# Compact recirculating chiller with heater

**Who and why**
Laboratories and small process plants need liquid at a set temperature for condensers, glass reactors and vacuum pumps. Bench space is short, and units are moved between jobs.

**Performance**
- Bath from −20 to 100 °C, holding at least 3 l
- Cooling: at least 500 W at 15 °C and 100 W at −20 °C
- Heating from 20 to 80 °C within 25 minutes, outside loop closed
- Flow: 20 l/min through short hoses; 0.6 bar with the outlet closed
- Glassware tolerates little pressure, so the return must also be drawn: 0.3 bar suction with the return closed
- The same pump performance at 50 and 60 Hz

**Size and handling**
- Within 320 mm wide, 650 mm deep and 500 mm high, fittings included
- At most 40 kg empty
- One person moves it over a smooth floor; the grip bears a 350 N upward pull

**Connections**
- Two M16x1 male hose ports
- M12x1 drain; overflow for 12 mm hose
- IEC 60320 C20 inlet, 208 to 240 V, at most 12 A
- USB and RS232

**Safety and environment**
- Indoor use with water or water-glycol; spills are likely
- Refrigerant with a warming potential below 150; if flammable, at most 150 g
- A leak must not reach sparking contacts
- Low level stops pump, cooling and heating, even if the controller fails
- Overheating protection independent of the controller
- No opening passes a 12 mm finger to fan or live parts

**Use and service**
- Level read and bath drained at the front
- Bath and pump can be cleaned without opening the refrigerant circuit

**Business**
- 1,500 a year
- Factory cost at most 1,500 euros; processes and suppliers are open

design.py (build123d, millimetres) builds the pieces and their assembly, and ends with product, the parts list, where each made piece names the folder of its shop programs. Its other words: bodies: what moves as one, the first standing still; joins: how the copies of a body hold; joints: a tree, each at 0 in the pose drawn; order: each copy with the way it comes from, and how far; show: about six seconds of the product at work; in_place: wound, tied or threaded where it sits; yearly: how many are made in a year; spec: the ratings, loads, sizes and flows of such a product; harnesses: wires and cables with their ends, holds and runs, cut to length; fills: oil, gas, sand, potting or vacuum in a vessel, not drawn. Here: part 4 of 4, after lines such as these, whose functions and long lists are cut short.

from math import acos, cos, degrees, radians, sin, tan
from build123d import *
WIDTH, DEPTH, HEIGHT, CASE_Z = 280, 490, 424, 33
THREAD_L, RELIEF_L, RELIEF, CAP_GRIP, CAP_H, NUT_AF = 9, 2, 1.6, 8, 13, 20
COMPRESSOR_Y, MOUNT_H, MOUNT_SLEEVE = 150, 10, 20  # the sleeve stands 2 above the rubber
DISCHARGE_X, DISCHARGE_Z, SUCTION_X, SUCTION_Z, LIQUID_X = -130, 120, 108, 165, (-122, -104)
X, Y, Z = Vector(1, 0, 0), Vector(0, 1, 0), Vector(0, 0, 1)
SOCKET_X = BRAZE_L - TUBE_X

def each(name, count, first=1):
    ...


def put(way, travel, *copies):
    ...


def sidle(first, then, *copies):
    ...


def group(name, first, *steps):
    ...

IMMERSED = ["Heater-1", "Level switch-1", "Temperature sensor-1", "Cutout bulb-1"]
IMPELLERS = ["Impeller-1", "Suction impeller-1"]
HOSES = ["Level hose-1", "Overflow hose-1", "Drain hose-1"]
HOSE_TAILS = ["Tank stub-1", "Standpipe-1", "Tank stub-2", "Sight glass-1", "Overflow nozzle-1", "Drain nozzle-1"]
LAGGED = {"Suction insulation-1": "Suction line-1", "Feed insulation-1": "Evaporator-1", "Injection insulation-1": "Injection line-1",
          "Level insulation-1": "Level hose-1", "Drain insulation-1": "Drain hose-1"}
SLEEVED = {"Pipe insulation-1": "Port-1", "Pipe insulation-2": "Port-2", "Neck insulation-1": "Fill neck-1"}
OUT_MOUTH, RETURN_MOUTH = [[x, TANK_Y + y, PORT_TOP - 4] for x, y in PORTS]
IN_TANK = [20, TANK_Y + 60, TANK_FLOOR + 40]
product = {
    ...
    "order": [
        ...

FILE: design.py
        group("lid", "Tank lid-1", put(Z, 20, "Fill neck-1", "Earth tab-3"), put(Z, 120, "Riser-1", "Return pipe-1"),
              put(Z, 20, *each("Port", 2)), put(-Z, 10, *each("Gland seal", 3)), put(Z, 10, "Gland seal-4"),
              put(Z, 110, "Temperature sensor-1"), put(-Z, 120, "Gland nut-4"),
              put(-Z, 150, "Heater-1"), put(-Z, 30, "Level switch-1", "Float-1"), put(Z, 40, *each("Gland nut", 3)),
              put(Z, 30, "Heater lug-1"), put(Z, 30, "Lug nut-1"),
              put(-Z, 20, *each("Pump post", 3)), put(Z, 20, *each("Pump screw", 3)), put(Z, 130, "Lid foam-1"), put(Z, 120, *SLEEVED),
              put(Z, 30, *each("Motor spacer", 4)), put(Z, 130, "@drive"), put(-Z, 40, *each("Motor screw", 4)), put(-Z, 120, "Shaft seal-1"),
              put(-Z, 60, "Suction casing-1"), put(-Z, 50, "Suction impeller-1"), put(-Z, 50, "Impeller spacer-1"), put(-Z, 50, "Suction cover-1"),
              put(-Z, 30, "Pump plate-1"), put(-Z, 30, "Throttle bush-1"), put(-Z, 30, "Impeller-1"), put(-Z, 20, "Impeller washer-1"), put(-Z, 20, "Impeller screw-1"),
              put(-Z, 30, "Pump casing-1"), put(-Z, 40, *each("Casing screw", 3))),
        group("vessel", "Tank-1", put(-Z, 120, *HOSE_TAILS[:3], "Earth tab-6"), put(Z, 190, "Evaporator-1")),
        group("bath", "Deck-1", put(-Z, 20, *each("Lid nut", 10)), put(Y, 8, *each("Stay nut", 2)), put(Z, 30, "Gasket-1"),
              put(Z, 190, "@vessel"), put(-Z, 180, "Foam jacket-1"), put(-Z, 70, "Foam pad-1"), put(Z, 30, "Gasket-2"), put(Z, 20, *each("Lid spacer", 10))),
        group("box", "Mains box-1", put(-Y, 15, *each("Cable gland", 5)), put(Y, 60, *each("Cable gland nut", 5)),
              put(Y, 60, "Earth bar-1"), put(Y, 60, *each("Earth bar screw", 2))),
        group("wall", "Front wall-1", put(Y, 40, *HOSE_TAILS[4:]), put(-Y, 20, "Earth tab-2", "Earth stud-5"), put(Y, 20, *each("Deck nut", 2), *each("Box nut", 4)),
              put(X, 15, *FRONT_NUTS[:2]), put(-X, 15, *FRONT_NUTS[2:]), put(Y, 15, *each("Grommet", 3), "Glass clip-1"), put(Z, 250, "Sight glass-1"),
              put(-Y, 40, "Thermal cutout-1"), put(Y, 40, "Cutout nut-1"), put(-Y, 40, "Box gasket-1"), put(-Y, 50, "@box"), put(-Y, 60, *each("Box screw", 4))),
        group("controller", "Control board-1", *[put(Y, 20, f"Key switch-{k}", f"Key-{k}") for k in range(1, 6)], put(Y, 20, "Display pad-1"), put(Y, 20, "Display-1")),
        group("cover", "Front cover-1", put(-Y, 15, *each("Cover insert", 4)), put(-Y, 40, "@controller"), put(-Y, 30, *each("Control screw", 4)),
              put(Y, 10, "Key foil-1"), put(Y, 10, "Socket flap-1"), put(Y, 30, "Mains switch-1", "Rocker-1")),
        group("rear", "Rear panel-1", put(Y, 20, "Earth tab-1"), put(X, 15, *each("Ear standoff", 4)), put(-X, 15, *each("Ear standoff", 4, 5)),
              put(Z, 15, *REAR_NUTS[:2]), put(X, 15, REAR_NUTS[2]), put(-X, 15, *REAR_NUTS[3:]), put(-Y, 40, *each("Handle ear", 2)),
              put(X, 15, *each("Ear screw", 4)), put(-X, 15, *each("Ear screw", 4, 5)), put(-Y, 30, "Handle bar-1"),
              put(-X, 20, "Bar screw-1"), put(X, 20, "Bar screw-2"), put(-Y, 40, "Mains inlet-1", *each("Inlet blade", 3)), put(Y, 60, "Vent seal-1")),
        group("side", "Side panel-1", put(X, 20, "Earth tab-4"), put(-X, 15, *each("Rivet nut", 2, 11))), group("top", "Hood-1", put(-Z, 20, "Earth tab-5")),
        {"put": ["Base-1"]},
        put(Z, 25, *each("Mount stud", 4), *each("Earth stud", 4)), put(Z, 25, *each("Roller nut", 4), *each("Foot nut", 2)),
        put(Z, 35, *each("Mount sleeve", 4)), group("compressor", "Compressor-1", put(-Z, 25, *each("Rubber mount", 4))), put(Z, 40, "@compressor"),
        *[sidle(Z * 10.5, X * s * 70, *each(name, 2, 2 + s)) for name in ("Mount washer", "Mount nut") for s in (-1, 1)],
        put(Z, 200, "@condenser"), put(-Z, 15, *each("Condenser screw", 4)), sidle(Z * 9, X * 60, "Suction line-1"),
        put(Z, 200, "@valves"), put(-Z, 15, *each("Bracket screw", 2)), put(-X, 40, "Liquid line-1"), put(-X, 40, "Discharge line-1"),
        put(Z, 30, *each("Deck post", 2)), put(-Z, 20, *each("Post screw", 2)), put(Z, 150, "Pipe damper-1"), put(Z, 270, "@bath"), put(Z, 20, *each("Post screw", 2, 3)),
        put(-X, 50, "Condenser stay-1"), put(X, 50, "Condenser stay-2"), put(-X, 15, "Stay screw-1"), put(X, 15, "Stay screw-2"), put(-Y, 15, *each("Stay screw", 2, 3)),
        {"put": each("Pipe probe", 2), "in_place": "opened"},
        put(Y, 60, "@wall"), sidle(-Y * 45, Z * 130, *each("Deck screw", 2)), put(Y, 60, "Power board-1"), put(Y, 60, *each("Power screw", 4)),
        # the cut-out is one sealed unit: its bulb is led through the holes of box and deck, and only then into the lid
        group("lid with bulb", "@lid", put(Z, 20, "Gland seal-5"), sidle(-Z * 20, Y * 120, "Gland nut-5"), put(Z, 120, "Cutout bulb-1"), {"put": ["Bulb tie-1"], "in_place": "tied"}),
        put(Z, 140, "@lid with bulb"), put(Z, 20, *each("Lid screw", 10)), put(Y, 60, "Box grommet-1"), sidle(Z * 30, X * 60 - Y * 48, "Deck grommet-1"),
        put(-Z, 20, "Roller fork-1", "Roller-1"), put(-Z, 20, "Roller fork-2", "Roller-2"), put(-Z, 40, *each("Roller screw", 4)),
        {"put": HOSES, "in_place": "threaded"}, {"put": each("Hose clamp", 6), "in_place": "opened"},  # the clamps ride on the hoses and are pinched shut
        *[{"put": [sleeve], "in_place": "opened"} for sleeve in LAGGED],  # slit along their length
        # the wiring and what holds it go in once all brazing is done
        put(Z, 15, *each("Cable gland", 2, 6), "Tie mount-5"), sidle(Z * 35, -X * 50, "Tie mount-1"), sidle(Z * 35, X * 100 - Y * 20, "Tie mount-2"),
        sidle(-Y * 15, Z * 200, *each("Tie mount", 2, 3)), put(-X, 15, *each("Bracket tie mount", 3), "Wall tie mount-10"),
        put(-Y, 15, *each("Wall tie mount", 5)), put(Y, 15, *each("Wall tie mount", 4, 6)),
        *[sidle(way * 4, Y * 20, copy) for way, copy in zip((-Z, Z, X), each("Edge strip", 3))],
        *[sidle(Z * 30, -X * 40, *each(name, 4)) for name in ("Earth washer", "Earth nut")], *[sidle(-Y * 45, Z * 70, copy) for copy in ("Earth washer-5", "Earth nut-5")],
        put(-X, 20, "Terminal cover-1"), put(Z, 30, *each("Heater boot", 2)),
        put(Y, 70, "@cover"), *[sidle(-Y * 45, X * s * 40, *each("Cover screw", 2, 2 - s)) for s in (-1, 1)],
        put(-Y, 60, "@rear"), *[put(-Z, 50, *each(name, 2)) for name in ("Foot", "Foot sleeve", "Foot washer", "Foot screw")],
        put(-X, 20, "@side"), put(Z, 420, "@top"),
        put(Z, 15, *each("Hood screw", 2)), put(X, 15, *each("Hood screw", 3, 3)), put(-X, 15, *each("Hood screw", 7, 6)),
        put(Y, 40, *each("Collar", 2)), put(Z, 30, *each("Collar", 2, 3), "Fill ring-1"), put(Z, 30, "Fill cap-1", "Glass cap-1"),
        *[group(f"port cap {k}", f"Cap nut-{k}", put(-Z, 15, f"Port seal-{k}")) for k in (1, 2)], group("drain closure", "Drain cap-1", put(-Y, 15, "Drain seal-1")),
        put(Z, 20, "@port cap 1"), put(Z, 20, "@port cap 2"), put(Y, 20, "@drain closure"),
    ],
    "show": [
        {"move": {"fill cap": 40, "glass cap": 25, "outlet cap": 360 * CAP_GRIP, "return cap": 360 * CAP_GRIP}, "seconds": 1.2},
        {"move": {"float": 10}, "seconds": 0.5},
        {"move": {"fill cap": 0, "glass cap": 0}, "seconds": 0.8},
        {"move": {"rocker": 20}, "seconds": 0.3},
        {"light": True, "seconds": 0.4},
        {"move": {"start key": 0.5}, "seconds": 0.2}, {"move": {"start key": 0}, "seconds": 0.2},
        {"move": {"pump": -2160, "fan": 2160}, "seconds": 2.5, "steady": True},
    ],
    "fills": [{"in": "Tank-1", "of": "water", "litres": 3.5}],
    "spec": {
        "size": [WIDTH, None, None], "volts": 230, "watts": 1550, "ip": 20, "hot": {"Heater-1": 115}, "range_c": [-20, 100], "rpm": 2800, "bar": 0.7,
        "mates": [["Port-1", "M16x1"], ["Port-2", "M16x1"], ["Drain nozzle-1", "M12x1"], ["Overflow nozzle-1", "hose barb 12"], ["Mains inlet-1", "IEC 60320 C20"]],
        "wetted": ["Tank-1", "Tank lid-1", "Evaporator-1", *IMMERSED, "Float-1", "Pump casing-1", "Pump plate-1", "Suction cover-1", "Suction casing-1", "Pump shaft-1", *IMPELLERS,
                   "Riser-1", "Return pipe-1", *each("Port", 2), *HOSES, *HOSE_TAILS, *each("Pump post", 3), "Impeller spacer-1", "Throttle bush-1",
                   "Gasket-2", "Drain seal-1", *each("Port seal", 2)],
        "meets": ["water", "ethylene glycol"],
        "flows": [{"of": "water", "bar": 0.7, "in": IN_TANK, "out": OUT_MOUTH},
                  {"of": "water", "bar": 0.4, "in": RETURN_MOUTH, "out": IN_TANK},
                  {"of": "propane", "bar": 23, "in": [SOCKET_X - 4, COMPRESSOR_Y, DISCHARGE_Z], "out": [SUCTION_X, COMPRESSOR_Y, SUCTION_Z]}],
        "loads": [{"on": "Handle bar-1", "newtons": 350, "way": [0, 0, 1]}, {"in": "Hairpin-1", "bar": 23}, {"in": "Evaporator-1", "bar": 19}],
    },
}
